Subject: Self-driving cart for crate runs between stores and lines

Hello,

Our plants lose hours to people pushing crates from stores to the assembly lines. We want an autonomous delivery cart that finds its own way indoors, with a touchscreen where staff confirm each drop. We need about 300 a year.

It carries 100 kg, normally two stacked crates of 550 x 420 x 300 mm each. Staff load by hand, so the load surface should be no higher than 400 mm. It runs at 1 m/s on the level and lasts an eight-hour loaded shift on one charge. Loaded, it must turn on the spot within a 900 mm circle, climb a 4 m ramp of 4 degrees and cross door sills of 8 mm. Nothing may stand above 1,250 mm, because of our conveyors.

People walk the same aisles. It must scan at least 230 degrees around its front at shin height, and stop from full speed within 0.6 m on the level. The emergency stop must work without the controller, hold the loaded cart on the ramp, and be within reach over a full stack.

If it dies in an aisle, one person must be able to push it away, flat battery included, and change the battery where it stands. Two people must be able to lift it empty, so 60 kg at most. Drinks and mop water will be spilled on top.

It must mate with our charging docks: two sprung tongues, 52 mm between centres and 253 mm above the floor, giving 43.2 V at 5 A, with an infrared beacon.

The builder is a sheet-metal and welding shop. It cannot take on large moulding tools, and final assembly is by hand.

Regards,
Plant logistics

# The design

**1. What the route asks of the wheels**

I plan for 52 kg empty, so 152 kg loaded. With rolling resistance at 2% (30 N) and 140 mm tyres:
- Level: 30 / 2 x 0.07 = 1.05 N m a wheel.
- Ramp: (152 x 9.81 x sin 4° + 30) / 2 x 0.07 = 4.7 N m.
- Holding on the ramp: 3.6 N m.

**2. Turning inside 900 mm**

Two driven wheels stand at mid-length, with a castor near each corner. The farthest body corner is then 409 mm from the turning centre, an 817 mm circle. The crates, set crosswise, reach 392 mm. Driven wheels at the tail would need only two castors, but the nose would sweep about 1,250 mm.

**3. Keeping the driven tyres pressed down**

Six wheels on a rigid frame lose their drive in the first hollow. Sprung drive wheels would need about 170 N each for the loaded ramp at a friction of 0.4. That takes 340 N of the empty cart's 510 N off the castors.

So each wheel shares a rocker with a front castor. The pivot lies 125 mm ahead of the axle and 81 mm behind the trailing castor's contact, which gives the tyre 81/206 of the pivot's load. I estimate 85 N a tyre empty. Centred crates add 981 x 193/410 / 2 x 81/206 = 91 N.

The rocker swings 4.5° each way, 10 mm at the wheel. The foot of the ramp uses 2.8°.

**4. Stopping the body from nodding**

The body rests on the two pivots and the rear castors, so it could tip forward over the pivots. A caged spring in each rocker resists with 61 N x 64 mm = 3.9 N m. A stronger one would take more load off a tyre standing in a hollow.

**5. Motors and brakes inside the wheels**

Only 63 mm lies between frame beam and wheel hub, and the rocker needs 24 of it. A geared motor does not fit there. Bought hub motors do: 3 N m rated, 9 N m peak. The ramp's 4.7 N m is above rated, but lasts 10 s at 0.4 m/s. Their spring-applied brakes hold 6 N m.

**6. Stacking battery, electronics and load**

The battery lies low between two 20 x 40 x 1.5 steel box tubes on a 3 mm base plate. The electronics tray roofs it at 223 mm, and the computer reaches 273. Above come a bolted top frame, a 5 mm aluminium deck and a 2 mm mat, whose top is at 358 mm. Battery and electronics side by side would need floor that the wheel openings take.

Six posts carry three 30 x 8 cross bars. Half of 981 N, spread over the middle bar's 384 mm span, gives 18 N m at its weakest counterbore: about 110 MPa in S235.

**7. A slot for the lidar**

A lidar on the nose would be exposed to knocks, so it stands in a slot between two covers, 138 to 184 mm above the floor. The slot's rear walls sweep back and leave about 260° open.

The covers are vacuum-formed ABS, since injection moulding them needs the large tools that are ruled out. Flanks and tail draw in 4 mm toward the seam, for release. A knock on the nose or a flank moves the skirt 2 to 3 mm before it meets the base plate.

**8. Mast at the nose**

The tail is needed for the dock, the battery door and the person loading. The crates reach 956 mm and the stop button 1,134 mm, so it can be pressed over the stack.

The mast is a folded 1.5 mm steel channel, open to the rear under a screwed cover. A closed tube would hide the looms and the camera under the head. A 150 N forward pull at the head, the most that the empty cart stands, puts 103 N m on the mast's foot, or 103 / 0.052 / 2 = 990 N on each rear M8 bolt.

**9. Power, stopping and pushing**

The pack holds 38.4 V x 25 Ah = 960 Wh, or 120 W over eight hours. Converters, driver logic and brake coils take 1.7 A, or 65 W. The wheels need 30 W from the remaining 55 W, so the drives must be 55% efficient.

The stop button has two contacts. One drops the drive and brake relays, the other the driver's enable input. A button held in on the head's side opens the brakes for pushing, fed by the pack or by a separate 36 V reserve.

Motor leads leave the axles inward and rise in loose bows through grommets in the tray. The head's supply leads run under a top rail, its data cables straight from the computer, and both rise inside the mast.

**Making, at 300 a year**
- Frame, mast, brackets: laser-cut and folded sheet, sawn tube, welded in jigs. The threads in the post caps and for the deck are cut after welding.
- Rockers and axle caps: milled 6061.
- Covers: vacuum formed, then routed.
- Head shells: injection moulded without slides; at 200 x 158 mm the tool is small.
- Mats, felt and foam: die cut.
- Bought: hub motors, castors, battery, lidar, three depth cameras, computers, driver, touchscreen, switches.

**Assembly**
1. Weld and coat frame, top frame and mast.
2. Bolt in the drive modules, then the castors from below.
3. Fit pillars, lidar, nose cameras, electronics tray and tail panel.
4. Lower on the skirt, the upper cover and the top frame.
5. Fit nose deck, mast, head and deck.
6. Slide in the battery and close its door.

**Service:** twelve screws free the deck over the electronics. Four free the battery door; the pack then unplugs and slides out on felt.

**Check against the brief**
- 100 kg, two crates: met by calculation, 110 of 235 MPa in the middle bar, if the load's centre stays 170 mm behind the mast flange. Crates pushed against the mast stay over 200 mm behind.
- Load height: met, 358 of 400 mm.
- Overall height: met, 1,134 of 1,250 mm.
- Turning circle: met, 817 of 900 mm, or 861 with crates at the tail edge.
- Mass: met, 52 of 60 kg estimated.
- 1 m/s: met, at 137 rpm; 150 W at 3 N m allows 477.
- Eight hours: to be tested. Ramps and ageing aren't in the 120 W, so the pack may have to grow.
- Ramp: drive and brake torque met; grip, for climbing and for holding, to be tested. I estimate a friction of 0.42 needed at 5°.
- Sills: to be tested. Rocker travel is enough, but the castors can stall when slow, so sills must be taken at 0.5 m/s, which isn't programmed yet. If they still stall, larger castors must go in.
- Stop in 0.6 m: to be tested. Brakes and rolling give 201 N / 152 kg = 1.3 m/s², so 0.38 m, about 0.45 with the brakes' delay. It needs a friction near 0.53, which a wet floor may not give.
- Scan: angle met, about 260° against 230°. Protection of people: missed, as the lidar has no stated safety rating.
- Emergency stop without controller, within reach: met; it cuts the relays itself, 178 mm above the stack and 630 mm in from the tail.
- Pushing when dead: release provided; effort to be tested, about 30 N on the level.
- Battery change in the aisle: met, with four screws, two plugs and a 9 kg pack.
- Spills: to be tested. A sponge seal rings the deck, and leaks run out beside the tail panel.
- Dock: met, contacts 52 mm apart at 253 mm; 43.2 V gives the 12 cells just under 3.6 V each, after a diode, and the 5 A passes a 7.5 A fuse. Homing on the beacon: to be tested.
- No large moulding tools: met.
- 300 a year by hand: to be shown by a timed trial build.
- Finding its way, confirming drops: not shown, as the software isn't in the model yet.

**Weak spots, of which I accept only the third**
- Braking takes load off the driven tyres, as thrust adds it. If wet floors give too little grip, softer tyres or pivots nearer the axle must make it up.
- Empty, a forward pull of about 77 N at the head lifts the rear castors, and about 100 N would tip it over the front ones. So two feet of 6 mm plate, welded under the nose, catch it 123 mm ahead of their contact. It then stands 510 x 0.30 / 1.02 = 150 N. Sideways, about 510 x 0.17 / 1.05 = 83 N tips it. The feet hang 20 mm above the floor; a sill takes 8 mm of that, the foot of the ramp 10 mm. Someone leaning hard on the mast could still tip it over, so it needs a wider track and ballast in the tail, and the pull and both clearances have to be tested before release.
- With 100 kg at its forward limit, I estimate 102 N m holding the tail down against 77 in a full stop, rolling resistance included.
- The lidar has no stated safety rating, so the protection of people needs its own assessment. A safety-rated scanner must replace it and open the stop circuit by itself, with a field longer than the stop measured on a wet floor. Its size and power may cost slot room and running time.

**Open points**

Not yet in the model that follows, and holding up its release:
- scanner for people
- wider track, tail ballast
- software

design.py (build123d, millimetres) builds the pieces and their assembly, and ends with product, the parts list, where each made piece names the folder of its shop programs. Its other words: bodies: what moves as one, the first standing still; joins: how the copies of a body hold; joints: a tree, each at 0 in the pose drawn; stops: copies that meet at the end of a range; followers: pushed along until they touch; rolls: how it runs on the floor; springs: their two ends; order: each copy with the way it comes from, and how far; show: about six seconds of the product at work; along: threaded on before the wire is fixed; carries: the load of its use; yearly: how many are made in a year; spec: the ratings, loads, sizes and flows of such a product; drives: what moves each axis; tools: tool points with their payload; harnesses: wires and cables with their ends, holds and runs, cut to length. Part 1 of 3:

FILE: design.py
"""Autonomous delivery cart for 100 kg: two braked hub motors on sprung rockers, four castors, a lidar slot and a mast with a touchscreen.

The nose points to -y and +x is the cart's left. The origin lies on the floor under the drive axle.
"""

import functools
import math

from build123d import *


SIDES = (1, -1)  # left, right
STANDING = (Align.CENTER, Align.CENTER, Align.MIN)
HANGING = (Align.CENTER, Align.CENTER, Align.MAX)
CLEAR = {3: 3.4, 4: 4.5, 5: 5.5, 6: 6.6, 8: 9}  # ISO 273 clearance holes
PITCH = {3: 0.5, 4: 0.7, 5: 0.8, 6: 1, 8: 1.25, 16: 1, 19: 1}
SINK = 2.24  # ISO 10642 head, in screw diameters
CLINCH = {3: (4.2, 6.3, 1.5), 4: (5.4, 7.9, 2), 5: (6.4, 8.7, 2), 6: (8.7, 11, 4)}  # self-clinching nuts: hole, outside, height


def sin(degrees):
    return math.sin(math.radians(degrees))


def cos(degrees):
    return math.cos(math.radians(degrees))


def tan(degrees):
    return math.tan(math.radians(degrees))


def both(*spots):
    """Each (x, y) on the left side and on the right."""
    return [(side * x, y) for side in SIDES for x, y in spots]


# Body shells
HALF_W, HALF_L = 235, 352
SKIRT_Z, SLOT_Z, SEAM_Z, TOP_Z = 78, 138, 184, 358  # skirt edge, floor and ceiling of the lidar slot, deck
WAIST = 4  # flanks and tail draw in toward the seam: draft
NOSE_BOW, CORNER_R, EDGE_R = 16, 38, 5
SKIRT_LEAN = 27
UPPER_NOSE_Y = (-320, -348)  # at the seam, at the deck
SHELL_T, SKIRT_SHEET, UPPER_SHEET = 2.7, 4, 5  # mean wall, and the sheets that are formed
RIM_DROP = 3  # the mat stands proud by more than frame and shells stray together, so that no load rests on the rim
SLOT_BACK = ((60, -222), (231, -76))  # the slot's rear wall sweeps back, and opens 260 of the lidar's 270 degrees
SLOT_DRAFT, SLOT_FLOOR_R, SLOT_TOP_R = 5, 14, 8
HATCH = ((50, -198, 12), (208, -63, 12), (208, 324, 12), (155, 324, 6), (155, 342, 5))  # half of the opening that passes over the frame: x, y, radius
STRIP = (4, 6)  # sponge strip, across and high: the hatch's kerb, and the seal in the deck's seam
PILLAR_SPOTS = both((110, -159), (217, 160), (180, 334))
PILLAR_D, SHELL_HOLE_D, KEY_WAY_D = 10, 5, 10
WINDOW_X, WINDOW_Z, WINDOW_L, WINDOW_H = 118, 111, 82, 16
LIGHT_Y, LIGHT_Z, LIGHT_L, LIGHT_H = 122, 163, 360, 20
LED_BAR, LED_PORT_X = (370, 25, 6), 98
PANE_T, PANE_GAP, TAPE_T = 3, 0.2, 0.1
TAIL_NOTCH_W, TAIL_NOTCH_Z, TAIL_NOTCH_DEEP = 288, 303, 12

# Frame
THIN, SHEET, PLATE = 1.5, 3, 8
BASE_Z, BASE_HALF_W, BASE_NOSE_Y, BASE_TAIL_Y = 80, 229, -344, 343  # a knock drives the skirt 2 to 3 onto the base's edge, short of cameras and lidar
BASE_TOP = BASE_Z + SHEET
TUBE_W, TUBE_H, TUBE_T, TUBE_R = 20, 40, 1.5, 2
SILL_X = 90
RIB_X, RIB_T, RIB_H = 187, 4, 58
DOUBLER, DOUBLER_AT = (100, 72, 6), (132, -114)  # under each pivot bracket
NOSE_FOOT_T, NOSE_FOOT_Y, NOSE_FOOT_Z = 6, (-336, -310, -240), 20  # toe, heel and back; the foot of a 4 degree ramp takes 10 of its height above the floor
WHEEL_WELL = ((104, -45), (128, -45), (128, -73), (171, -73), (171, -82), (HALF_W, -82), (HALF_W, 78), (171, 78), (171, 65), (104, 65))  # open to the flank
MAT_T, MAT_HOLE_D, DECK_T, DECK_SEAT = 2, 12, 5, 15
DECK_INSET = UPPER_SHEET + 2  # from the shell's tooled outside: its rim stays nearly as thick as the sheet
DECK_TOP = TOP_Z - MAT_T
DECK_Z = DECK_TOP - DECK_T
BAR_L, BAR_W = 440, 30
BAR_Z = DECK_Z - PLATE
CAP_Z = BAR_Z - PLATE
RAIL_X, RAIL_NOSE_Y = 58, -310
DECK_SCREW_X, DECK_SEAM_W = (30, 140), 3
FLOAT_D, WELL_D, WELL_DEEP = 8.5, 16, 5.2  # the top frame's M6 screws and washers lie in counterbores, and float 1.25 each way
WELL_Z = DECK_Z - WELL_DEEP
LEDGE_INSET, LEDGE_BOND, LUG_R, LUG_INSERT = 25, 0.1, 9, (7, 6, 8)  # the ledge inside the upper shell's rim; its inserts: outside, thread, length
LEDGE_SEAT = 2.5  # the rim's inside is not tooled, so it is routed back to this wall for the ledge
SEAL = (10, 10)  # across and high; the deck squeezes it to 8

# Castors
CASTOR_X, CASTOR_Y = 168, (-236, 255)
CASTOR_D, CASTOR_W, CASTOR_H, CASTOR_TRAIL = 75, 25, 100, 30
CASTOR_PLATE, CASTOR_HOLES, CASTOR_T = (77, 67), (61.5, 51.5), 2.5
CASTOR_HUB, CASTOR_AXLE, CASTOR_RACE, CASTOR_RACE_H = 32, 8, 50, 9
CASTOR_SPOTS = both(*((CASTOR_X, y) for y in CASTOR_Y))
SEAT_SPOTS, CASTOR_WELL, WELL_AHEAD = CASTOR_SPOTS[1::2], 64, 72  # the rear pair stands under the frame; the front pair rises and swivels in wells
SEAT_W, SEAT_IN, SEAT_OUT = 92, CASTOR_X - SILL_X - TUBE_W / 2, 48
SILL_Y = (CASTOR_Y[0] - SEAT_W / 2, CASTOR_Y[1] + SEAT_W / 2)
CROSS_Y, CROSS_L = (-96, -27), 2 * SILL_X - TUBE_W  # cross members; the second is the battery's stop
TAIL_MEMBER_Y, TAIL_MEMBER_L = 285, 2 * SILL_X + TUBE_W
POSTS = {"front": (SILL_X, -112, BASE_TOP + TUBE_H), "middle": (192, 104, BASE_TOP), "rear": (CASTOR_X, CASTOR_Y[1], CASTOR_H + SHEET)}  # their feet
POST_SPOTS = [(side * x, y) for x, y, z in POSTS.values() for side in SIDES]
BAR_Y = [y for x, y, z in POSTS.values()]
BAR_WELLS = both(*((x, 0) for x, y, z in POSTS.values()))
BAR_TAPS = both(*((x, 0) for x in DECK_SCREW_X))
DECK_SCREWS = [(x, y) for y in BAR_Y for x, _ in BAR_TAPS]
CASTOR_SCREWS = both(*((CASTOR_HOLES[0] / 2, way * CASTOR_HOLES[1] / 2) for way in SIDES))

# Hub motor: z runs outward from the middle of the tyre
WHEEL_X, WHEEL_R, TYRE_W = 198, 70, 45
RIM_R, RIM_BORE_R, YOKE_R, MAGNET_R, STATOR_R, STACK, STACK_Z = 56, 50, 52, 46, 45.4, 20, 5
POLES, TEETH, TOOTH_W = 20, 18, 6
SENSOR_R, SENSOR, POLE_RING_T = 24.5, (4, 5, 1.5), 3
BEARING_BORE, BEARING_OD, BEARING_W, BEARING_Z, BEARING_BOSS_R = 17, 35, 10, (-33, 16), 21  # 6003
RIM_Z = (-30, 22)  # the room inside
BRAKE_R, BRAKE_Z, DISC_R, DISC_Z, DISC_T, BRAKE_GAP = 44, (-28, -10.5), 40, -25.5, 2.5, 0.1
AXLE_D, AXLE_FLATS, AXLE_BORE, AXLE_SHOULDER, AXLE_END, LEAD_WAY_D = 16, 14, 10, -39, -64, 5

# Suspension: (y, z) from the pivot
#   Each rocker has a drive wheel behind its pivot and a front castor ahead of it, so that both take a share of whatever the cart weighs.
#   A caged spring in its arch holds it level against 4 N m when the body leans on the front castors, and gives way to a sill or the foot of a ramp.
PIVOT_Y, PIVOT_Z = -125, 119
ARM_W, ARM_UNDER, ARM_OVER, ARM_HUMP = 24, 17, 17, 24
ARM_X = WHEEL_X + AXLE_SHOULDER - ARM_W / 2
CLAMP_L, CLAMP_H, CLAMP_GAP = 52, 20, 2
CLAMP_Z = WHEEL_R - PIVOT_Z + CLAMP_GAP / 2
GROOVE_W, GROOVE_DEEP = AXLE_D + 0.1, (AXLE_FLATS - CLAMP_GAP) / 2
CLAMP_SCREWS, CLAMP_TAP, CLAMP_DRILL = both((6, -16), (6, 16)), 15, 19
SHOE, SHOE_HEEL, SHOE_SCREWS = (82, 72, 6), -42, both((6, -50), (6, -70))  # the castor's shoe butts against a step under the rocker's toe
SHOE_Z = CASTOR_H + SHOE[2] - PIVOT_Z
TOE_Y, TOE_Z = -79, 3
PIN_D, PIN_GROOVE, PIN_PLAY = 14, 12, 0.04
CLIP_D, CLIP_T = 23, 1.3  # DIN 6799
BUSH_OD, BUSH_PRESS, BUSH_L, BUSH_FLANGE_D, BUSH_FLANGE_T = 20, 0.03, 14, 26, 3
CHEEK_T, CHEEK_R, CHEEK_L, CHEEK_GAP = 4, 16, 70, ARM_W + 2 * BUSH_FLANGE_T + 0.6
CHEEK_SPAN = CHEEK_GAP + 2 * CHEEK_T
FOOT, FOOT_TAIL_W, FOOT_SCREWS = (50, 80), 28, both((8, -14), (8, 14))
BUFFER_Y, BUFFER_D, BUFFER_H, BUFFER_STUD = 28, 20, 8, 6
SWING = 4.5  # each way, to the buffers: the wheel moves 10 and the castor 6 against it
SPRING_Y, SPRING_OD, SPRING_WIRE, SPRING_COILS, SPRING_FREE, SPRING_FITTED = 64, 26, 2.5, 5, 38, 28  # 6.1 N/mm, 61 N as fitted
SPRING_Z = BASE_TOP + PLATE
PLUNGER_HEAD_H, PLUNGER_TIP, PLUNGER_BODY_D, PLUNGER_TRAVEL = 3, (10, 1), 19, 6.5
PLUNGER_STEM, PLUNGER_L, PLUNGER_THREAD, PLUNGER_HOLE = 8, 55, 20, 8.2
PLUNGER_FLATS, PLUNGER_FLATS_L = 5.5, 5
ARCH_Y, ARCH_Z = (40, 90), SPRING_Z + SPRING_FITTED + PLUNGER_HEAD_H + PLUNGER_TIP[1] - PIVOT_Z
LEAD_IN = 0.5

# Battery and electronics
BATTERY, BATTERY_HANDLE, HANDLE_Z = (150, 290, 130), (110, 30, 12), 68
PAD, PAD_FITTED = (120, 28, 10), 7  # soft foam, squeezed 30%
GUIDE, GUIDE_X, GUIDE_Y = (30, 310, 5), 50, {"floor": 180, "sill": 143, "tray": 129}  # felt strips that line the battery's bay
BATTERY_Y = CROSS_Y[1] + TUBE_W / 2 + PAD_FITTED + BATTERY[1] / 2
SOCKET_RIM = 1  # a socket's shroud stands this far out of its case
BATTERY_PORT, GAUGE_PORT = ((x, BATTERY[1] / 2 + SOCKET_RIM, 106) for x in (-45, 45))
BATTERY_Z = BASE_TOP + GUIDE[2]
PAD_Z = BATTERY_Z + 20
RESERVE, RESERVE_AT, RESERVE_SCREWS = (76, 54, 31), (100, 274), both((30, 0))
TRAY_Z = BATTERY_Z + BATTERY[2] + GUIDE[2]
TRAY_W, TRAY_Y, TRAY_T, TRAY_LIP = 300, (-85, 286), 2, 16
TRAY_TOP = TRAY_Z + TRAY_T
TRAY_SCREWS = both((112, -70), (112, 186))
STAY_X, STAY_W, STAY_Z = 131, 20, TRAY_Z - 14  # the tray's two arms that stay the tail panel
STANDOFF_D, STANDOFF_H = 4.2, 8
UNIT_Z = TRAY_Z + STANDOFF_H
BOARD_T, BOARD_HOLE_D, BOARD_EDGE, BOARD_R, EAR_T = 1.6, 3.2, 5, 3, 2
COMPUTER, COMPUTER_Y, COMPUTER_HOLES = (136, 100, 42), -5, both((75, -35), (75, 35))
COMPUTER_PORTS = {"supply": -57, "lidar": -14, "right camera": -38, "chin camera": 8, "head": 30, "left camera": 53}  # x on its front
DRIVER, DRIVER_Y, DRIVER_HOLES = (150, 97, 31), 108, both((71.5, -54), (71.5, 54))
DRIVER_PORTS, PORT_Z = {"logic": -60, "supply": -35, "can": 35}, 20  # x on its back
MOTOR_PORTS = {"phases": -12, "encoder": 14}  # y on each flank
POWER_BOARD, POWER_AT, POWER_PROPS = (170, 84), (-58, 240), [(-2, 31), (-4, -7)]  # two more standoffs bear the push on its fuses and plugs
CONTROL_BOARD, CONTROL_AT = (96, 70), (86, 244)
DOCK_BOARD, DOCK_AT = (64, 24), (0, 321)
GROMMET_SPOTS, GROMMET_HOLE, GROMMET_BORE, GROMMET_OD = both((120, -42)), 25, 19, 31
MOUNT_W, MOUNT_H = 19, 4.5

# Sensors
LIDAR_Y, LIDAR_W, LIDAR_BASE_H, LIDAR_D, LIDAR_H = -278, 62, 50, 58, 86
LIDAR_PLATE, LIDAR_SCREWS, LIDAR_PLATE_SCREWS = (96, 80), both((23, -23), (23, 23)), both((41, -22), (41, 22))
LIDAR_SPACER, LIDAR_WAY, LIDAR_OPENING = (7, 3.2, 8), LIDAR_W + 8, LIDAR_W + 10
LIDAR_Z = BASE_Z + LIDAR_SPACER[2]
LIDAR_COLLAR = (LIDAR_OPENING + 12, 5)
LIDAR_PORT_X, LIDAR_PORT_Z = 14, 12
CAMERA_L, CAMERA_H, CAMERA_SCREW_X, CAMERA_SETBACK = 80, 20, 22, 10
BRACKET_W, BRACKET_FOOT, BRACKET_SCREWS = 60, -29, both((12, -21))

# Tail panel: (x, z), but (x, y) for the screws in its foot
TAIL_Y, TAIL_W, TAIL_T, TAIL_TOP, TAIL_FOOT_Y = 339.5, 300, 2, 307, 305
TAIL_SCREWS = both((96, 318), (136, 318))
TAIL_Z, CONTACT_X, SOCKET_AT, SWITCH_AT, SONAR_SPOTS = 253, 26, (-124, 176), (-124, 280), both((124, 138))
DOORWAY_W, DOORWAY_TOP = 162, 222
DOOR_W, DOOR_TOP, DOOR_SCREWS, DOOR_TONGUE_Z = 198, 229, both((90, 104), (90, 212)), BATTERY_Z + 2
BLOCK, BLOCK_SCREW_Z = (96, 40, 8), 12
CONTACT_D, CONTACT_H, CONTACT_STUD, CONTACT_HOLE = 26, 4.5, 20, 24
DOCK_WINDOW, DOCK_WINDOW_Z = (56, 12), TAIL_TOP - 17
PANEL_THREAD, SWITCH_THREAD, PANEL_PLAY = 16, 19, 0.2

# Mast
MAST_W, MAST_FRONT, MAST_BACK, MAST_LIP = 150, -324, -273, 16
MAST_Y = (MAST_FRONT + MAST_BACK) / 2
FLANGE, FLANGE_R = (222, 66, 6), 6
MAST_BOLTS = both((96, -19), (96, 19))
MAST_Z = DECK_TOP + FLANGE[2]
COLLAR_H, COLLAR_PLAY = 46, 0.3
DECK_SEAM_Y = MAST_Y + FLANGE[1] / 2  # behind it the deck lifts off
LOOM_HOLE_D = 38
MAST_PLATE_SETBACK, MAST_WELLS = 4, both((34, -15))
LUG_SPOTS = both(*((POSTS["middle"][0], y) for y in BAR_Y[::2])) + [(x, MAST_Y + y) for x, y in MAST_WELLS]  # where the rim is screwed to the top frame
COVER_W, COVER_T, COVER_Z = 144, 1, (MAST_Z + COLLAR_H + 1, 1062)
COVER_SCREWS = both(*((65, z) for z in range(425, 1026, 200)))
SPEAKER_Z, SPEAKER_D, SPEAKER_H = 900, 40, 5.5
MAST_MOUNT_Z = (450, 580, 710, 840)
CHIN_W, CHIN_L, CHIN_Z, CHIN_LEAN = 146, 70, 915, 42
CHIN_WINDOW, CHIN_OPENING, CHIN_EYE = (116, 36), (104, 26), 36
NOTCH_W, NOTCH_Z, CHIN_BRACKET_Z = 128, 930, 900

# Head: x across, y up its face, z out of the glass
HEAD_AT, HEAD_LEAN = (0, -347, 1047), 25
HEAD_W, HEAD_H, HEAD_D, HEAD_R, HEAD_EDGE_R = 200, 158, 54, 14, 5
BEZEL_D, HEAD_T, HEAD_DRAFT, TONGUE_H = 12, 3.5, 1.5, 2  # the wall bears a blow on the stop button
GLASS, PICTURE, LCD = (184, 108, 1.1), (154, 86), (165, 100, 6)
HEAD_BOSSES, BOSS_D, ROOT_R, INSERT_D, INSERT_L = both((83, -63), (83, 63)), 8, 0.7, 4, 5
HEAD_SCREWS, HEAD_PLATE_Y = both((58, -40), (58, 22)), (-66, 55)
HEAD_WAY_W, HEAD_WAY_Y, CAMERA_NOTCH_Y, CAMERA_NOTCH_Z = 72, -18, -64, -32
DISPLAY_BOARD, DISPLAY_Y, DISPLAY_BOSS_H = (100, 56), 42, 6
DISPLAY_Z = HEAD_T - HEAD_D + DISPLAY_BOSS_H
BUTTON_X, BUTTON_Z, BUTTON_DEEP = 44, -29, 34
RELEASE_Y = -9  # the brake release, in the right cheek
STOP_HEAD, SERVICE_HEAD = (30, 14, 27), (24, 9, 19)  # across, high, top above the panel

# Load
CRATE, CRATE_Y, CRATE_R, CRATE_NEST, CRATE_RIM = (550, 420, 302), 92, 40, 6, 15
CRATE_BAY, CRATE_TIER, CRATE_T = 94, 86, 3
CARTON, CARTON_PITCH, CARTONS = (108, 360, 288), 122, 4

HEAD = Plane(HEAD_AT, x_dir=(1, 0, 0), z_dir=(0, -cos(HEAD_LEAN), sin(HEAD_LEAN)))
CHIN = Plane((0, MAST_FRONT - 3.5 * cos(CHIN_LEAN), CHIN_Z), x_dir=(1, 0, 0), z_dir=(0, -cos(CHIN_LEAN), -sin(CHIN_LEAN)))


def board_holes(size):
    x, y = size[0] / 2 - BOARD_EDGE, size[1] / 2 - BOARD_EDGE
    return both((x, 0)) if size == DOCK_BOARD else both((x, -y), (x, y)) + POWER_PROPS * (size == POWER_BOARD)


def shifted(spots, dx, dy):
    return [(x + dx, y + dy) for x, y in spots]


UNIT_SPOTS = shifted(COMPUTER_HOLES, 0, COMPUTER_Y) + shifted(DRIVER_HOLES, 0, DRIVER_Y)
BOARD_SPOTS = shifted(board_holes(POWER_BOARD), *POWER_AT) + shifted(board_holes(CONTROL_BOARD), *CONTROL_AT)
DOCK_SPOTS = shifted(board_holes(DOCK_BOARD), *DOCK_AT)
DISPLAY_SPOTS = shifted(board_holes(DISPLAY_BOARD), 0, DISPLAY_Y)
FOOT_SPOTS = [spot for side in SIDES for spot in shifted(FOOT_SCREWS, side * ARM_X, PIVOT_Y)]
SPRING_SPOTS, STAY_SPOTS = both((ARM_X, PIVOT_Y + SPRING_Y)), both((STAY_X, STAY_Z))


# Places

def point(place, x=0, y=0, z=0):
    return (place * Pos(x, y, z)).position


def nose_window(side):
    """On the skirt's leaning, bowed nose, z outward."""
    bow_r = (HALF_W ** 2 + NOSE_BOW ** 2) / (2 * NOSE_BOW)
    yaw = math.degrees(math.asin(WINDOW_X / bow_r))
    y = -HALF_L + (WINDOW_Z - SKIRT_Z) * tan(SKIRT_LEAN) + bow_r * (1 - cos(yaw))
    return Pos(side * WINDOW_X, y, WINDOW_Z) * Rot(Z=side * yaw) * Rot(X=90 - SKIRT_LEAN)


def nose_camera(side):
    """Behind its window, with the socket inboard."""
    return nose_window(side) * Pos(Z=-CAMERA_SETBACK) * Rot(Z=90 + 90 * side)


def nose_bracket(side):
    back = nose_window(side) * Pos(Z=-CAMERA_SETBACK - CAMERA_H) * Rot(X=SKIRT_LEAN - 90)
    return back * Pos(Z=BASE_TOP - back.position.Z)


def flank_light(side):
    """On the skirt's flank, z outward and x toward the tail."""
    slope = WAIST / (SEAM_Z - SKIRT_Z)
    return Plane((side * (HALF_W - slope * (LIGHT_Z - SKIRT_Z)), LIGHT_Y, LIGHT_Z), x_dir=(0, 1, 0), z_dir=(side, 0, slope)).location


def on_tail(x, z=TAIL_Z, out=0):
    return Pos(x, TAIL_Y + out, z) * Rot(X=-90)


def on_crown(side):
    """A button's seat on top of the head, in the head's coordinates."""
    return Pos(side * BUTTON_X, HEAD_H / 2 + (BUTTON_Z + BEZEL_D) * tan(HEAD_DRAFT), BUTTON_Z) * Rot(X=-90 - HEAD_DRAFT)


def on_cheek():
    """The brake release's seat, in the head's coordinates."""
    return Pos(-HEAD_W / 2 - (BUTTON_Z + BEZEL_D) * tan(HEAD_DRAFT), RELEASE_Y, BUTTON_Z) * Rot(Y=-90 - HEAD_DRAFT)


def pivot(side, out=0):
    return Pos(side * (ARM_X + out), PIVOT_Y, PIVOT_Z)


def outward(side):
    return Rot(Y=90 * side)


def hub(side):
    return Pos(side * WHEEL_X, 0, WHEEL_R) * outward(side)


def mast_top(y):
    """Height above the mast's foot of the slope that carries the head plate."""
    under = point(HEAD.location, z=-HEAD_D - SHEET)
    return under.Z + (y - under.Y) / tan(HEAD_LEAN) - MAST_Z


CHIN_CAMERA = CHIN.location * Pos(0, CHIN_EYE, -THIN - 1)
FLIP = Rot(X=180)
RELEASE_PLACE, RESERVE_PLACE = HEAD.location * on_cheek(), on_tail(*RESERVE_AT, -TAIL_T) * FLIP
MOUNTS = {  # cable tie mounts, with the loom along their y
    **{f"tray {k}": Pos(x, y, TRAY_TOP) for k, (x, y) in enumerate(((-96, 158), (-95, 58), (-96, -42), (96, 158), (95, 58), (133, 58), (-133, 58)), 1)},
    **{f"nose {k}": Pos(x, -178, BASE_TOP) for k, x in enumerate((58, 8, -22, -56), 1)},
    **{f"rail {k}": Pos(-RAIL_X, y, BAR_Z - TUBE_H) * FLIP for k, y in enumerate((130, 18, -94, -206), 1)},
    **{f"mast {k}": Pos(0, MAST_FRONT + THIN, z) * Rot(X=-90) for k, z in enumerate(MAST_MOUNT_Z, 1)},
    "tray 8": Pos(60, 192, TRAY_TOP) * Rot(Z=90),
    "tray 9": Pos(-133, 150, TRAY_TOP),
    "tray 10": Pos(133, 150, TRAY_TOP),
    **{f"tail {k}": Pos(x, y, TRAY_Z) * FLIP for k, (x, y) in enumerate(both((106, 262)), 1)},
    "mast 5": Pos(-38, MAST_FRONT + THIN, 880) * Rot(X=-90),
    **{f"panel {k}": on_tail(x, z, -TAIL_T) * FLIP * Rot(Z=turn) for k, (x, z, turn) in enumerate(((48, 233, 90), (-66, 233, 90), (-62, 282, 90), (106, 185, 0), (-104, 185, 0)), 1)},
    **{f"roof {k}": Pos(x, y, TAIL_TOP) * Rot(Z=90) for k, (x, y) in enumerate(both((60, 316)), 1)},
}


# Sketches that several pieces share

def rounded(plane, *corners):
    """A polygon of (u, v) or (u, v, radius) corners."""
    with BuildSketch(plane) as outline:
        with BuildLine():
            Polyline(*(corner[:2] for corner in corners), close=True)
        make_face()
        for u, v, radius in (corner for corner in corners if len(corner) == 3):
            fillet(outline.vertices().sort_by_distance((u, v, 0))[0], radius)
    return outline.sketch


def folded(plane, t, *middle):
    """Section of a sheet of thickness t along its middle line, bent to an inner radius of t."""
    spots = [Vector(*spot) for spot in middle]
    ways = [(b - a).normalized() for a, b in zip(spots, spots[1:])]
    faces = {1: [], -1: []}
    for spot, before, after in zip(spots, ways[:1] + ways, ways + ways[-1:]):
        mitre = Vector(0, 0, 1).cross(before + after) * (t / 2 / (1 + before.dot(after)))
        turn = before.cross(after).Z
        for side, corners in faces.items():
            corner = spot + mitre * side
            corners.append((corner.X, corner.Y, t if turn * side > 0 else 2 * t) if abs(turn) > 1e-6 else (corner.X, corner.Y))
    return rounded(plane, *faces[-1], *faces[1][::-1])


def plan(z, half_w, nose_y, tail_y, radius):
    """The body seen from above: a bowed nose, straight flanks and tail."""
    with BuildSketch(Plane.XY.offset(z)) as outline:
        with BuildLine():
            ThreePointArc((-half_w, nose_y + NOSE_BOW), (0, nose_y), (half_w, nose_y + NOSE_BOW))
            Polyline((half_w, nose_y + NOSE_BOW), (half_w, tail_y), (-half_w, tail_y), (-half_w, nose_y + NOSE_BOW))
        make_face()
        fillet(outline.vertices(), radius)
    return outline.sketch


def upper_plan(z, inset):
    rise = (z - SEAM_Z) / (TOP_Z - SEAM_Z)
    drawn_in = WAIST * (1 - rise) + inset
    return plan(z, HALF_W - drawn_in, UPPER_NOSE_Y[0] + rise * (UPPER_NOSE_Y[1] - UPPER_NOSE_Y[0]) + inset, HALF_L - drawn_in, CORNER_R - inset)


def skirt_plan(z, inset):
    drawn_in = WAIST * (z - SKIRT_Z) / (SEAM_Z - SKIRT_Z) + inset
    return plan(z, HALF_W - drawn_in, -HALF_L + (z - SKIRT_Z) * tan(SKIRT_LEAN) + inset / cos(SKIRT_LEAN), HALF_L - drawn_in, CORNER_R - inset)


def deck_plan():
    return Pos(Z=-DECK_Z) * upper_plan(DECK_Z, DECK_INSET)


def ledge_seat():
    return upper_plan(CAP_Z, LEDGE_SEAT)


def hatch():
    return rounded(Plane.XY.offset(SEAM_Z), *HATCH, *((-x, y, radius) for x, y, radius in HATCH[::-1]))


def tail_notch(low=SKIRT_Z - 10, top=TAIL_NOTCH_Z):
    half = TAIL_NOTCH_W / 2
    return rounded(Plane.XZ.offset(-HALF_L), (-half, low), (half, low), (half, top, 12), (-half, top, 12))


def half_section(*corners):
    """(radius, z) corners, to be revolved about z."""
    return rounded(Plane.XZ, *corners)


# Shells, windows and lights

@functools.cache
def upper_body(inset=0, past=0):
    with BuildPart() as body:
        loft([upper_plan(SEAM_Z + inset, inset), upper_plan(TOP_Z - RIM_DROP + past, inset)], ruled=True)
        fillet(body.edges().group_by(Axis.Z)[0], EDGE_R - inset)
    return body.part


def lidar_slot(inset):
    (x0, y0), (x1, y1) = SLOT_BACK
    far_x, far_y, depth = x1 + (x1 - x0) / 4, y1 + (y1 - y0) / 4, SEAM_Z - SLOT_Z + inset
    wedge = rounded(Plane.XY.offset(SEAM_Z), (-far_x, -400), (far_x, -400), (far_x, far_y), (x0, y0, 50), (-x0, y0, 50), (-far_x, far_y))
    with BuildPart() as slot:
        with BuildSketch(Plane.XY.offset(SEAM_Z).reverse()):
            add(Plane.XY.offset(SEAM_Z).reverse().to_local_coords(wedge))
            if inset:
                offset(amount=inset, kind=Kind.INTERSECTION)
        extrude(amount=depth, taper=SLOT_DRAFT)
        fillet([edge for edge in slot.edges().group_by(Axis.Z)[0] if edge.center().Y > -HALF_L and abs(edge.center().X) < HALF_W], SLOT_FLOOR_R + inset)
    return slot.part


@functools.cache
def skirt_body(inset=0, past=0):
    slot = lidar_slot(inset)
    with BuildPart() as body:
        whole = loft([skirt_plan(SKIRT_Z - past, inset), skirt_plan(SEAM_Z - inset, inset)], ruled=True)
        walls = Shell(whole.faces().sort_by(Axis.Z)[1:-1])
        add(slot, mode=Mode.SUBTRACT)
        fillet([edge for edge in body.edges().group_by(Axis.Z)[-1] if walls.distance_to(edge @ 0.5) > 1], SLOT_TOP_R - inset)
        fillet([edge for edge in body.edges() if edge.bounding_box().min.Z > WINDOW_Z and walls.distance_to(edge @ 0.5) < 0.01], EDGE_R - inset)
    return body.part


def opening(place, way, length, height):
    """The outline of a window in the skirt's wall, square to the way it is cut."""
    along = place.x_axis.direction
    with BuildSketch(Plane(point(place, z=-SHELL_T / 2), along - way * along.dot(way), way)) as outline:
        SlotOverall(length, height)
    return outline.sketch


def nose_opening(side):
    return opening(nose_window(side), Vector(0, -cos(SKIRT_LEAN), sin(SKIRT_LEAN)), WINDOW_L, WINDOW_H)


def light_opening(side):
    return opening(flank_light(side), Vector(side, 0, 0), LIGHT_L, LIGHT_H)


def make_skirt():
    """Lower shell."""
    with BuildPart() as skirt:
        add(skirt_body())
        add(skirt_body(SHELL_T, 1), mode=Mode.SUBTRACT)
        extrude(hatch(), 2 * SHELL_T, both=True, mode=Mode.SUBTRACT)
        extrude(tail_notch(), TAIL_NOTCH_DEEP, both=True, mode=Mode.SUBTRACT)
        with BuildSketch(Plane((0, LIDAR_Y, SLOT_Z))):
            RectangleRounded(LIDAR_OPENING, LIDAR_OPENING, 6)
        extrude(amount=2 * SHELL_T, both=True, mode=Mode.SUBTRACT)
        for side in SIDES:
            extrude(nose_opening(side), 3 * SHELL_T, both=True, mode=Mode.SUBTRACT)
            extrude(light_opening(side), 2 * SHELL_T, both=True, mode=Mode.SUBTRACT)
        with Locations(*((x, y, SEAM_Z) for x, y in PILLAR_SPOTS)):
            Cylinder(SHELL_HOLE_D / 2, 4 * SHELL_T, mode=Mode.SUBTRACT)
    return skirt.part


def make_upper_shell():
    """A tub whose floor is the ceiling of the lidar slot and whose rim frames the deck."""
    with BuildPart() as shell:
        add(upper_body())
        add(upper_body(SHELL_T, 1), mode=Mode.SUBTRACT)
        extrude(ledge_seat(), TOP_Z - CAP_Z, dir=(0, 0, 1), mode=Mode.SUBTRACT)
        extrude(hatch(), 2 * SHELL_T, both=True, mode=Mode.SUBTRACT)
        extrude(tail_notch(), TAIL_NOTCH_DEEP, both=True, mode=Mode.SUBTRACT)
        with Locations(*((x, y, SEAM_Z) for x, y in PILLAR_SPOTS)):
            Cylinder(SHELL_HOLE_D / 2, 4 * SHELL_T, mode=Mode.SUBTRACT)
    return shell.part


def make_rim_ledge():
    """Bonded into its seat in the upper shell's rim. It is screwed up against the top frame, which takes a lift on the shell"""
    outside, inside = (Pos(Z=-CAP_Z) * upper_plan(CAP_Z, inset) for inset in (LEDGE_SEAT + LEDGE_BOND, LEDGE_INSET))
    with BuildPart() as ledge:
        extrude(outside, PLATE)
        with BuildSketch() as gap:
            add(inside)
            with Locations(*(Pos(x, y) * Rot(Z=-90 if y < MAST_Y else 0 if x > 0 else 180) * Pos(X=2 * LUG_R) for x, y in LUG_SPOTS)):
                SlotCenterToCenter(4 * LUG_R, 2 * LUG_R, mode=Mode.SUBTRACT)
            fillet([corner for corner in gap.vertices() if inside.wire().distance_to(corner) < 0.01 and min(corner.distance_to(old) for old in inside.vertices()) > 1], 4)
            with Locations(*((x, MAST_Y + y + LUG_R) for x, y in MAST_BOLTS if y < 0)):  # room for the tips of the mast's bolts
                SlotCenterToCenter(2 * LUG_R, 14, rotation=90)
        extrude(amount=PLATE, mode=Mode.SUBTRACT)
        for d, spots in ((LUG_INSERT[0], LUG_SPOTS), (KEY_WAY_D, [(x, y) for x, y in PILLAR_SPOTS if y > 0])):  # its inserts; the way in for the shell's screws
            with Locations(*spots):
                Hole(d / 2)
    return ledge.part


def make_deck_seal():
    """Lies in the corner of ledge and rim: the deck squeezes its inner half, and its outer half closes the gap round the deck. Drawn free"""
    with BuildPart() as seal:
        for inset, mode in ((SHELL_T + LEDGE_BOND, Mode.ADD), (SHELL_T + SEAL[0], Mode.SUBTRACT)):
            loft([upper_plan(z, inset) for z in (BAR_Z, BAR_Z + SEAL[1])], ruled=True, mode=mode)
    return seal.part


def make_seam_seal():
    with BuildPart() as seal:
        Box(2 * (HALF_W - DECK_INSET), *STRIP, align=(Align.CENTER, Align.MIN, Align.MIN))
    return seal.part


def make_hatch_kerb():
    """An upstand round the hatch"""
    edge = Pos(Z=-SEAM_Z) * hatch()
    with BuildPart() as kerb:
        with BuildSketch():
            add(edge)
            offset(amount=STRIP[0])
            add(edge, mode=Mode.SUBTRACT)
            Rectangle(2 * (HATCH[3][0] + HATCH[3][2]), HALF_L, align=(Align.CENTER, Align.MIN), mode=Mode.SUBTRACT)
        extrude(amount=STRIP[1])
    return kerb.part


def make_lidar_collar():
    """Stuck under the floor of the slot, it closes the gap round the lidar."""
    with BuildPart() as collar:
        with BuildSketch():
            RectangleRounded(LIDAR_COLLAR[0], LIDAR_COLLAR[0], 8)
            RectangleRounded(LIDAR_W, LIDAR_W, 4, mode=Mode.SUBTRACT)
        extrude(amount=LIDAR_COLLAR[1])
    return collar.part


def oblong_pane(length, height, t):
    with BuildPart() as pane:
        with BuildSketch():
            SlotOverall(length, height)
        extrude(amount=t)
    return pane.part


def make_nose_window():
    return oblong_pane(WINDOW_L - 2 * PANE_GAP, WINDOW_H - 2 * PANE_GAP, PANE_T)


def make_light_lens():
    return oblong_pane(LIGHT_L - 2 * PANE_GAP, LIGHT_H - 2 * PANE_GAP, PANE_T)


def make_dock_window():
    return oblong_pane(DOCK_WINDOW[0] + 10, DOCK_WINDOW[1] + 10, THIN)


def make_chin_window():
    with BuildPart() as pane:
        with BuildSketch():
            RectangleRounded(*CHIN_WINDOW, 3)
        extrude(amount=THIN)
    return pane.part


PILLAR_L, PILLAR_TAP, PILLAR_DRILL = {"Shell pillar": SEAM_Z - SHELL_T - BASE_TOP, "Tray pillar": TRAY_Z - BASE_TOP}, 10, 13


def tapped_hole(d, tapped, drilled):
    """A blind hole from z = 0 downward; drilled is the depth of the drill's point."""
    core = (d - PITCH[d]) / 2
    with BuildPart() as hole:
        revolve(half_section((0, 0), (d / 2, 0), (d / 2, -tapped), (core, -tapped), (core, core / tan(59) - drilled), (0, -drilled)))
    return hole.part


def pillar(length):
    with BuildPart() as bar:
        Cylinder(PILLAR_D / 2, length, align=STANDING)
        with Locations(FLIP, Pos(Z=length)):
            add(tapped_hole(4, PILLAR_TAP, PILLAR_DRILL), mode=Mode.SUBTRACT)
    return bar.part


def make_shell_pillar():
    return pillar(PILLAR_L["Shell pillar"])


def make_tray_pillar():
    return pillar(PILLAR_L["Tray pillar"])


# Frame and deck

NOSE_BRACKET_SPOTS = [tuple(point(nose_bracket(side), x, y))[:2] for side in SIDES for x, y in BRACKET_SCREWS]
LIDAR_PLATE_SPOTS = shifted(LIDAR_PLATE_SCREWS, 0, LIDAR_Y)


def make_base_plate():
    """Castors, hub motors and lidar come out downward through it."""
    inner, front, back = CASTOR_X - CASTOR_WELL, CASTOR_Y[0] - WELL_AHEAD, CASTOR_Y[0] + CASTOR_WELL
    wells = ([(x, y, 4) for x, y in WHEEL_WELL], [(HALF_W, front), (HALF_W, back), (inner, back, CASTOR_WELL - 4), (inner, front, CASTOR_WELL - 4)])
    with BuildPart() as base:
        extrude(plan(0, BASE_HALF_W, BASE_NOSE_Y, BASE_TAIL_Y, CORNER_R), SHEET)
        for side in SIDES:
            for well in wells:
                extrude(rounded(Plane.XY, *((side * x, *rest) for x, *rest in well)), SHEET, both=True, mode=Mode.SUBTRACT)
        fillet([edge for edge in base.edges().filter_by(Axis.Z) if abs(edge.center().X) > BASE_HALF_W - 8 and edge.center().Y < 2 * WHEEL_R], 6)
        with BuildSketch():
            with Locations(*SEAT_SPOTS):
                RectangleRounded(CASTOR_PLATE[0] + 6, CASTOR_PLATE[1] + 8, 6)
            with Locations((0, LIDAR_Y)):
                RectangleRounded(LIDAR_WAY, LIDAR_WAY, 6)
        extrude(amount=SHEET, mode=Mode.SUBTRACT)
        for d, spots in ((CLEAR[6], FOOT_SPOTS), (CLEAR[4], PILLAR_SPOTS + TRAY_SCREWS + TAIL_SCREWS), (CLEAR[3], NOSE_BRACKET_SPOTS), (3, LIDAR_PLATE_SPOTS)):
            with Locations(*spots):
                Hole(d / 2)
    return base.part


def make_base_doubler():
    """Leads the rocker's load from the pivot bracket into the sill, under the front post."""
    with BuildPart() as doubler:
        with BuildSketch():
            with Locations(DOUBLER_AT):
                RectangleRounded(*DOUBLER[:2], 8)
        extrude(amount=DOUBLER[2])
        with Locations(*shifted(FOOT_SCREWS, ARM_X, PIVOT_Y)):
            Hole(CLEAR[6] / 2)
    return doubler.part


def make_nose_foot():
    """Stands on edge under the sill's front end, and catches the cart ahead of its castors when someone leans on the mast."""
    (toe, heel, back), low = NOSE_FOOT_Y, NOSE_FOOT_Z - BASE_Z
    with BuildPart() as foot:
        extrude(rounded(Plane.YZ, (toe, 0), (toe, low, 8), (heel, low, 8), (back, -10), (back, 0)), NOSE_FOOT_T / 2, both=True)
    return foot.part


def box_tube(length):
    with BuildPart() as tube:
        with BuildSketch():
            RectangleRounded(TUBE_W, TUBE_H, TUBE_R)
            RectangleRounded(TUBE_W - 2 * TUBE_T, TUBE_H - 2 * TUBE_T, TUBE_R - TUBE_T, mode=Mode.SUBTRACT)
        extrude(amount=length)
    return tube.part


RAIL_Y = (RAIL_NOSE_Y, BAR_Y[-1] + BAR_W / 2)
VENT_D, VENT_Z = 4, 30  # lets the air out of a tube while it is welded shut


def make_sill():
    return box_tube(SILL_Y[1] - SILL_Y[0])


def make_top_rail():
    return box_tube(RAIL_Y[1] - RAIL_Y[0])


def make_tail_member():
    """Ties the sills together under the battery's way out, and is the grip by which the tail is lifted; the nose is lifted under the base plate."""
    return box_tube(TAIL_MEMBER_L)


def vented_tube(length):
    with BuildPart() as tube:
        add(box_tube(length))
        with Locations((0, 0, VENT_Z)):
            Cylinder(VENT_D / 2, TUBE_W, rotation=(0, 90, 0), align=STANDING, mode=Mode.SUBTRACT)
    return tube.part


def make_cross_member():
    return vented_tube(CROSS_L)


def post(which):
    return vented_tube(CAP_Z - POSTS[which][2])


def make_front_post():
    return post("front")


def make_middle_post():
    return post("middle")


def make_rear_post():
    return post("rear")


def make_post_cap():
    """All six are drilled and tapped through one jig plate once the frame is welded."""
    with BuildPart() as cap:
        with BuildSketch():
            RectangleRounded(TUBE_W + 4, TUBE_H + 4, 3)
        extrude(amount=PLATE)
        Hole(6 / 2)
    return cap.part


def make_castor_seat():
    """A low bridge from the sill outward; the castor's plate is screwed under it."""
    y, z = (SEAT_W - SHEET) / 2, CASTOR_H - BASE_TOP + SHEET / 2
    with BuildPart() as seat:
        extrude(folded(Plane.YZ.offset(-SEAT_IN), SHEET, (-y, 0), (-y, z), (y, z), (y, 0)), SEAT_IN + SEAT_OUT, dir=(1, 0, 0))
        with Locations(*CASTOR_SCREWS):
            Hole(CLINCH[6][0] / 2)
    return seat.part


def make_frame_rib():
    """Carries the middle post over to the rear castor seat."""
    post_y, seat_y, seat_z = POSTS["middle"][1] + TUBE_H / 2, CASTOR_Y[1] - SEAT_W / 2, CASTOR_H + SHEET - BASE_TOP
    tip_y = seat_y + SEAT_W - 12
    with BuildPart() as rib:
        extrude(rounded(Plane.XY, (post_y, 0), (seat_y, 0), (seat_y, seat_z, 2), (tip_y, seat_z), (tip_y, seat_z + 10, 4), (seat_y, RIB_H, 20), (post_y, RIB_H)), RIB_T)
    return rib.part


def make_cross_bar():
    """One pattern of counterbores suits all three pairs of posts, and the rim's lugs. The deck's threads are cut after welding, through the deck's own jig."""
    with BuildPart() as bar:
        Box(BAR_L, BAR_W, PLATE, align=STANDING)
        with Locations(*((x, y, PLATE) for x, y in BAR_WELLS)):
            CounterBoreHole(FLOAT_D / 2, WELL_D / 2, WELL_DEEP)
        with Locations(*BAR_TAPS):
            Hole(5 / 2)
    return bar.part


def mast_pad(t, bolt_hole, ledge=0, setback=0):
    with BuildPart() as pad:
        with BuildSketch(Plane((0, (ledge + setback) / 2, 0))):
            RectangleRounded(FLANGE[0], FLANGE[1] + ledge - setback, FLANGE_R)
        extrude(amount=t)
        Hole(LOOM_HOLE_D / 2)
        with Locations(*MAST_BOLTS):
            Hole(bolt_hole / 2)
    return pad.part


def make_mast_plate():
    """Its back edge carries the deck, and the rim's ledge bears up against its front edge."""
    with BuildPart() as plate:
        add(mast_pad(PLATE, 8, DECK_SEAT, MAST_PLATE_SETBACK))
        with Locations(*((x, y, PLATE) for x, y in MAST_WELLS)):
            CounterBoreHole(FLOAT_D / 2, WELL_D / 2, WELL_DEEP)
    return plate.part


def make_mast_flange():
    return mast_pad(FLANGE[2], CLEAR[8])


def deck_sheet(way, t):
    """The deck's outline ahead of its seam (-1) or behind it (1)."""
    with BuildPart() as sheet:
        extrude(deck_plan(), t)
        split(bisect_by=Plane((0, DECK_SEAM_Y + DECK_SEAM_W * (way > 0), 0), z_dir=(0, way, 0)))
    return sheet.part


def make_deck():
    """The lid of the electronics: with its screws out, a push on its tail tips it up."""
    with BuildPart() as deck:
        add(deck_sheet(1, DECK_T))
        with Locations(*((x, y, DECK_T) for x, y in DECK_SCREWS)):
            CounterSinkHole(CLEAR[5] / 2, SINK * 5 / 2, counter_sink_angle=90)
    return deck.part


def make_nose_deck():
    with BuildPart() as deck:
        add(deck_sheet(-1, DECK_T))
        with Locations((0, MAST_Y)):
            Hole(LOOM_HOLE_D / 2)
            with Locations(*MAST_BOLTS):
                Hole(CLEAR[8] / 2)
    return deck.part


def make_deck_mat():
    with BuildPart() as mat:
        add(deck_sheet(1, MAT_T))
        with Locations(*DECK_SCREWS):  # for the key
            Hole(MAT_HOLE_D / 2)
    return mat.part


def make_nose_mat():
    with BuildPart() as mat:
        add(deck_sheet(-1, MAT_T))
        with BuildSketch(Plane((0, DECK_SEAM_Y, 0))):
            RectangleRounded(FLANGE[0] + 1, 2 * FLANGE[1] + 1, FLANGE_R + 0.5)
        extrude(amount=MAT_T, mode=Mode.SUBTRACT)
    return mat.part


# Suspension

def rocker_outline():
    front, back = -PIVOT_Y - CLAMP_L / 2, -PIVOT_Y + CLAMP_L / 2
    return rounded(Plane.YZ, (TOE_Y, -ARM_UNDER), (ARCH_Y[0], -ARM_UNDER, 1), (ARCH_Y[0], ARCH_Z, 9), (ARCH_Y[1], ARCH_Z, 9), (front, CLAMP_Z, 2), (back, CLAMP_Z, 2),
                   (back, -18, 12), (104, ARM_HUMP, 30), (30, ARM_HUMP, 40), (-10, ARM_OVER, 20), (SHOE_HEEL, TOE_Z, 12), (TOE_Y, TOE_Z, 2))


def reamed_hole(d, length):
    """A bore along z, centred on the origin, with a lead-in at each mouth."""
    r, z = d / 2, length / 2
    with BuildPart() as bore:
        revolve(half_section((0, -z), (r + LEAD_IN, -z), (r, LEAD_IN - z), (r, z - LEAD_IN), (r + LEAD_IN, z), (0, z)))
    return bore.part


def make_rocker():
    """The motor's axle is clamped under its heel, the castor's shoe is screwed under its toe, and the spring's plunger stands in its arch."""
    with BuildPart() as rocker:
        extrude(rocker_outline(), ARM_W / 2, both=True)
        with Locations(Rot(Y=90)):
            add(reamed_hole(BUSH_OD, ARM_W), mode=Mode.SUBTRACT)
        with Locations((0, SHOE_HEEL, SHOE_Z)):
            Box(ARM_W, SHOE_HEEL - TOE_Y, SHOE[2], align=(Align.CENTER, Align.MAX, Align.MAX), mode=Mode.SUBTRACT)
        with Locations(*SHOE_SCREWS):
            Hole(6 / 2)
        with Locations(Pos(0, -PIVOT_Y, CLAMP_Z) * FLIP):
            Box(ARM_W, GROOVE_W, GROOVE_DEEP, align=HANGING, mode=Mode.SUBTRACT)
            with Locations(*CLAMP_SCREWS):
                add(tapped_hole(6, CLAMP_TAP, CLAMP_DRILL), mode=Mode.SUBTRACT)
    return rocker.part


SHOE_CASTOR = (CASTOR_X - ARM_X, CASTOR_Y[0] - PIVOT_Y)
SHOE_TAPS = shifted(CASTOR_SCREWS, *SHOE_CASTOR)


def make_castor_shoe():
    """Carries a front castor; it is turned over for the right side."""
    (x, y), half = SHOE_CASTOR, SHOE[0] / 2
    front, back = y - SHOE[1] / 2, y + SHOE[1] / 2
    with BuildPart() as shoe:
        extrude(rounded(Plane.XY, (x - half, front, 6), (x + half, front, 6), (x + half, back, 10), (half - x, SHOE_HEEL, 6), (x - half, SHOE_HEEL, 4)), SHOE[2])
        for d, spots in ((6, SHOE_TAPS), (CLEAR[6], SHOE_SCREWS)):
            with Locations(*spots):
                Hole(d / 2)
    return shoe.part


def make_axle_cap():
    """Squeezes the motor axle's two flats against the rocker."""
    with BuildPart() as cap:
        Box(ARM_W, CLAMP_L, CLAMP_H, align=HANGING)
        fillet(cap.edges().filter_by(Axis.Z), 2)
        Box(ARM_W, GROOVE_W, GROOVE_DEEP, align=HANGING, mode=Mode.SUBTRACT)
        with Locations(*CLAMP_SCREWS):
            Hole(CLEAR[6] / 2)
    return cap.part


def make_pivot_foot():
    """Its tail seats the spring and guides the plunger."""
    x, y, tail = FOOT[0] / 2, FOOT[1] / 2, FOOT_TAIL_W / 2
    half = [(x, -y, 4), (x, y, 4), (tail, y + x - tail, 8), (tail, SPRING_Y + tail, tail - 2)]
    with BuildPart() as foot:
        extrude(rounded(Plane.XY, *half, *((-u, v, radius) for u, v, radius in half[::-1])), PLATE)
        with Locations((0, SPRING_Y)):
            Hole(PLUNGER_HOLE / 2)
        with Locations(*FOOT_SCREWS, (0, -BUFFER_Y), (0, BUFFER_Y)):
            Hole(6 / 2)
    return foot.part


def make_pivot_cheek():
    sole = BASE_TOP + PLATE - PIVOT_Z
    with BuildPart() as cheek:
        extrude(rounded(Plane.XY, (-CHEEK_L / 2, sole), (CHEEK_L / 2, sole), (12, CHEEK_R, CHEEK_R), (-12, CHEEK_R, CHEEK_R)), CHEEK_T)
        Hole(PIN_D / 2)
    return cheek.part


PIN_HEAD_D, PIN_HEAD_H, PIN_TIP, PIN_FLOAT = 18, 2.5, 4, 0.7
PIN_GRIP, PIN_GROOVE_W = CHEEK_SPAN + PIN_FLOAT, CLIP_T + 0.05


def make_pivot_pin():
    r, end, tip = (PIN_D - PIN_PLAY) / 2, PIN_GRIP + PIN_GROOVE_W, PIN_GRIP + PIN_TIP
    with BuildPart() as pin:
        revolve(half_section((0, -PIN_HEAD_H), (PIN_HEAD_D / 2, -PIN_HEAD_H), (PIN_HEAD_D / 2, 0), (r, 0), (r, PIN_GRIP), (PIN_GROOVE / 2, PIN_GRIP), (PIN_GROOVE / 2, end), (r, end),
                             (r, tip - LEAD_IN), (r - LEAD_IN, tip), (0, tip)))
    return pin.part


def ring(outside, bore, height):
    with BuildPart() as tube:
        Cylinder(outside / 2, height, align=STANDING)
        Hole(bore / 2)
    return tube.part

def make_rocker_spring():
    return ring(SPRING_OD, SPRING_OD - 2 * SPRING_WIRE, SPRING_FITTED)


def make_spring_plunger():
    """The spring bears under its head, at z = 0. A lock nut under the foot cages it, and is set on a level floor so that the tip just touches the rocker."""
    head, body, stem, tip, shoulder = SPRING_OD / 2, PLUNGER_BODY_D / 2, PLUNGER_STEM / 2, PLUNGER_TIP[0] / 2, PLUNGER_TRAVEL - SPRING_FITTED
    top = PLUNGER_HEAD_H + PLUNGER_TIP[1]
    with BuildPart() as plunger:
        revolve(half_section((0, -PLUNGER_L), (stem - 1, -PLUNGER_L), (stem, 1 - PLUNGER_L), (stem, shoulder), (body - 1, shoulder), (body, shoulder + 1), (body, 0),
                             (head, 0), (head, PLUNGER_HEAD_H), (tip, top), (0, top)))
        with Locations(*((0, side * (PLUNGER_FLATS + PLUNGER_STEM) / 2, -PLUNGER_L) for side in SIDES)):  # a spanner holds these flats while the nut is turned
            Box(PLUNGER_STEM, PLUNGER_STEM, PLUNGER_FLATS_L, align=STANDING, mode=Mode.SUBTRACT)
    return plunger.part


# Battery bay, tray, boards and sensor brackets

PUSHER_Y = BATTERY_Y + BATTERY[1] / 2 + PAD_FITTED


def make_battery_door():
    """Its tongue reaches in through the doorway and clamps the pack between two pads.

    To change the pack, with the cart standing on its wheels: take the door off, pull both plugs, and slide the pack out on its felt by its handle."""
    y, tip, low = TAIL_T / 2, PUSHER_Y - TAIL_Y + TAIL_T / 2, DOOR_TONGUE_Z - BASE_TOP
    foot, top = low + 1.5 * TAIL_T, DOOR_TOP - BASE_TOP
    with BuildPart() as door:
        with BuildSketch(Plane.XZ):
            with Locations((0, top)):
                RectangleRounded(DOOR_W, top - 1, 5, align=(Align.CENTER, Align.MAX))
            RectangleRounded(PAD[0] + 2 * TAIL_T, 2 * (foot + TAIL_T), 1, mode=Mode.SUBTRACT)  # reliefs beside the tongue
            with Locations(*shifted(DOOR_SCREWS, 0, -BASE_TOP)):
                Circle(CLEAR[4] / 2, mode=Mode.SUBTRACT)
        extrude(amount=-TAIL_T)
        extrude(folded(Plane.YZ, TAIL_T, (tip, PAD_Z + PAD[1] / 2 - BASE_TOP), (tip, low), (y, low), (y, foot + 2 * TAIL_T)), PAD[0] / 2, both=True)
    return door.part


def soft_strip(size):
    with BuildPart() as strip:
        with BuildSketch():
            RectangleRounded(*size[:2], 4)
        extrude(amount=size[2])
    return strip.part


def make_battery_pad():
    return soft_strip(PAD)


def make_battery_guide():
    return soft_strip(GUIDE)


def make_electronics_tray():
    """It roofs the battery's bay as well, and its two arms stay the tail panel against the dock."""
    x, y, z = (TRAY_W - TRAY_T) / 2, TAIL_Y - TAIL_T - TRAY_T / 2, TRAY_T / 2
    with BuildPart() as tray:
        extrude(folded(Plane.XZ.offset(-TRAY_Y[0]), TRAY_T, (-x, TRAY_T - TRAY_LIP), (-x, z), (x, z), (x, TRAY_T - TRAY_LIP)), TRAY_Y[1] - TRAY_Y[0], dir=(0, 1, 0))
        for side in SIDES:
            extrude(folded(Plane.YZ.offset(side * STAY_X), TRAY_T, (TRAY_Y[1], z), (y, z), (y, STAY_Z - TRAY_Z - STAY_W / 2)), STAY_W / 2, both=True)
        with Locations(*(Pos(u, y, v - TRAY_Z) * Rot(X=90) for u, v in STAY_SPOTS)):
            Hole(CLINCH[4][0] / 2, TRAY_T)
        for d, spots in ((CLEAR[4], TRAY_SCREWS), (STANDOFF_D, UNIT_SPOTS + BOARD_SPOTS), (GROMMET_HOLE, GROMMET_SPOTS)):
            with Locations(*spots):
                Hole(d / 2)
    return tray.part


def bare_board(size):
    with BuildPart() as board:
        with BuildSketch():
            RectangleRounded(*size, BOARD_R)
        extrude(amount=BOARD_T)
        with Locations(*board_holes(size)):
            Hole(BOARD_HOLE_D / 2)
    return board.part


def make_power_board():
    return bare_board(POWER_BOARD)


def make_control_board():
    return bare_board(CONTROL_BOARD)


def make_dock_board():
    return bare_board(DOCK_BOARD)


def make_lidar_plate():
    with BuildPart() as plate:
        with BuildSketch():
            RectangleRounded(*LIDAR_PLATE, 5)
        extrude(amount=SHEET)
        with Locations(*LIDAR_PLATE_SCREWS, *LIDAR_SCREWS):
            Hole(CLEAR[3] / 2)
    return plate.part


def make_nose_bracket():
    """Holds a camera square to the leaning nose, so that it looks forward and up."""
    seat = nose_bracket(1).inverse() * nose_window(1) * Pos(Z=-CAMERA_SETBACK - CAMERA_H - THIN / 2)
    top = point(seat, y=CAMERA_H / 2 - 2)
    knee_y = top.Y - (top.Z - THIN / 2) * tan(SKIRT_LEAN)
    with BuildPart() as bracket:
        extrude(folded(Plane.YZ, THIN, (top.Y, top.Z), (knee_y, THIN / 2), (BRACKET_FOOT, THIN / 2)), BRACKET_W / 2, both=True)
        with Locations(*BRACKET_SCREWS):
            Hole(CLINCH[3][0] / 2)
        with Locations(*(seat * Pos(X=side * CAMERA_SCREW_X) for side in SIDES)):
            Hole(CLEAR[3] / 2, THIN)
    return bracket.part


def make_chin_bracket():
    """Holds the camera that looks down at the floor ahead."""
    seat = Pos(0, -MAST_FRONT, -CHIN_BRACKET_Z) * CHIN_CAMERA * Pos(Z=-CAMERA_H - THIN / 2)
    top, y = point(seat, y=CAMERA_H / 2 - 2), 1.5 * THIN
    with BuildPart() as bracket:
        extrude(folded(Plane.YZ, THIN, (top.Y, top.Z), (y, top.Z - (y - top.Y) / tan(CHIN_LEAN)), (y, 0)), BRACKET_W / 2, both=True)
        with Locations(*(seat * Pos(X=side * CAMERA_SCREW_X) for side in SIDES)):
            Hole(CLEAR[3] / 2, THIN)
    return bracket.part


TAIL_ORIGIN = Pos(0, TAIL_Y, BASE_TOP)
BLOCK_SPOTS, RESERVE_SPOTS = [(0, TAIL_Z + way * BLOCK_SCREW_Z) for way in SIDES], shifted(RESERVE_SCREWS, *RESERVE_AT)


def make_tail_panel():
    """It stands on two feet, one each side of the battery's doorway. Its top is folded forward as a roof over the contacts, and the dock board hangs face down under it."""
    y, front, roof, way = -TAIL_T / 2, TAIL_FOOT_Y - TAIL_Y, TAIL_TOP - BASE_TOP - TAIL_T / 2, DOORWAY_TOP - BASE_TOP
    holes = ((PANEL_THREAD + PANEL_PLAY, [SOCKET_AT, *SONAR_SPOTS]), (SWITCH_THREAD + PANEL_PLAY, [SWITCH_AT]), (CONTACT_HOLE, both((CONTACT_X, TAIL_Z))),
             (CLINCH[4][0], BLOCK_SPOTS + DOOR_SCREWS), (CLEAR[5], STAY_SPOTS), (CLEAR[3], RESERVE_SPOTS))
    with BuildPart() as panel:
        extrude(folded(Plane.YZ, TAIL_T, (front, TAIL_T / 2), (y, TAIL_T / 2), (y, roof), (front, roof)), TAIL_W / 2, both=True)
        with BuildSketch(Plane.XZ):
            RectangleRounded(DOORWAY_W, 2 * way, 4)
            for d, spots in holes:
                with Locations(*shifted(spots, 0, -BASE_TOP)):
                    Circle(d / 2)
            with Locations((0, DOCK_WINDOW_Z - BASE_TOP)):
                SlotOverall(*DOCK_WINDOW)
        extrude(amount=-front, mode=Mode.SUBTRACT)
        for d, spots, z in ((CLINCH[4][0], TAIL_SCREWS, TAIL_T / 2), (STANDOFF_D, DOCK_SPOTS, roof)):
            with Locations(*((u, v - TAIL_Y, z) for u, v in spots)):
                Hole(d / 2, TAIL_T)
    return panel.part


BLOCK_HOLES = {CLEAR[5]: both((CONTACT_X, 0)), CLEAR[4]: [(0, way * BLOCK_SCREW_Z) for way in SIDES]}


def make_contact_block():
    with BuildPart() as block:
        with BuildSketch():
            RectangleRounded(*BLOCK[:2], 6)
        extrude(amount=BLOCK[2])
        for d, spots in BLOCK_HOLES.items():
            with Locations(*spots):
                Hole(d / 2)
    return block.part


def make_dock_contact():
    """A button on an M5 stud, which the dock's sprung tongue presses on."""
    r = CONTACT_D / 2
    with BuildPart() as contact:
        revolve(half_section((0, -CONTACT_STUD), (1.9, -CONTACT_STUD), (2.5, 0.6 - CONTACT_STUD), (2.5, 0), (r, 0), (r, CONTACT_H - 1), (r - 1, CONTACT_H), (0, CONTACT_H)))
    return contact.part


# Mast and head

def make_mast():
    """A lipped channel, open to the rear, its top cut to the head's slope."""
    x, lip, depth, bend = (MAST_W - THIN) / 2, MAST_W / 2 - MAST_LIP, (MAST_BACK - MAST_FRONT) / 2, 2 * THIN
    y, low, high = depth - THIN / 2, mast_top(MAST_FRONT), mast_top(MAST_BACK - bend)
    with BuildPart() as mast:
        extrude(folded(Plane.XY, THIN, (-lip, y), (-x, y), (-x, -y), (x, -y), (x, y), (lip, y)), high, dir=(0, 0, 1))
        extrude(rounded(Plane.YZ, (-depth, low), (bend + 1 - depth, low), (bend + 1 - depth, mast_top(MAST_FRONT + bend + 1)), (depth - bend, high), (-depth, high)), MAST_W, both=True, mode=Mode.SUBTRACT)
        notch = NOTCH_Z - MAST_Z  # room for the chin camera and its plug
        extrude(rounded(Plane.XZ.offset(depth), (-NOTCH_W / 2, notch, 5), (NOTCH_W / 2, notch, 5), (NOTCH_W / 2, high), (-NOTCH_W / 2, high)), THIN, both=True, mode=Mode.SUBTRACT)
        with Locations(*(Pos(u, y, z - MAST_Z) * Rot(X=90) for u, z in COVER_SCREWS)):
            Hole(CLINCH[3][0] / 2, THIN)
    return mast.part


def make_mast_collar():
    """Two of these wrap the mast's foot."""
    x, y = (MAST_W + SHEET) / 2 + COLLAR_PLAY, (MAST_BACK - MAST_FRONT + SHEET) / 2
    with BuildPart() as collar:
        extrude(folded(Plane.XY, SHEET, (-x, COLLAR_PLAY), (-x, y), (x, y), (x, COLLAR_PLAY)), COLLAR_H, dir=(0, 0, 1))
    return collar.part
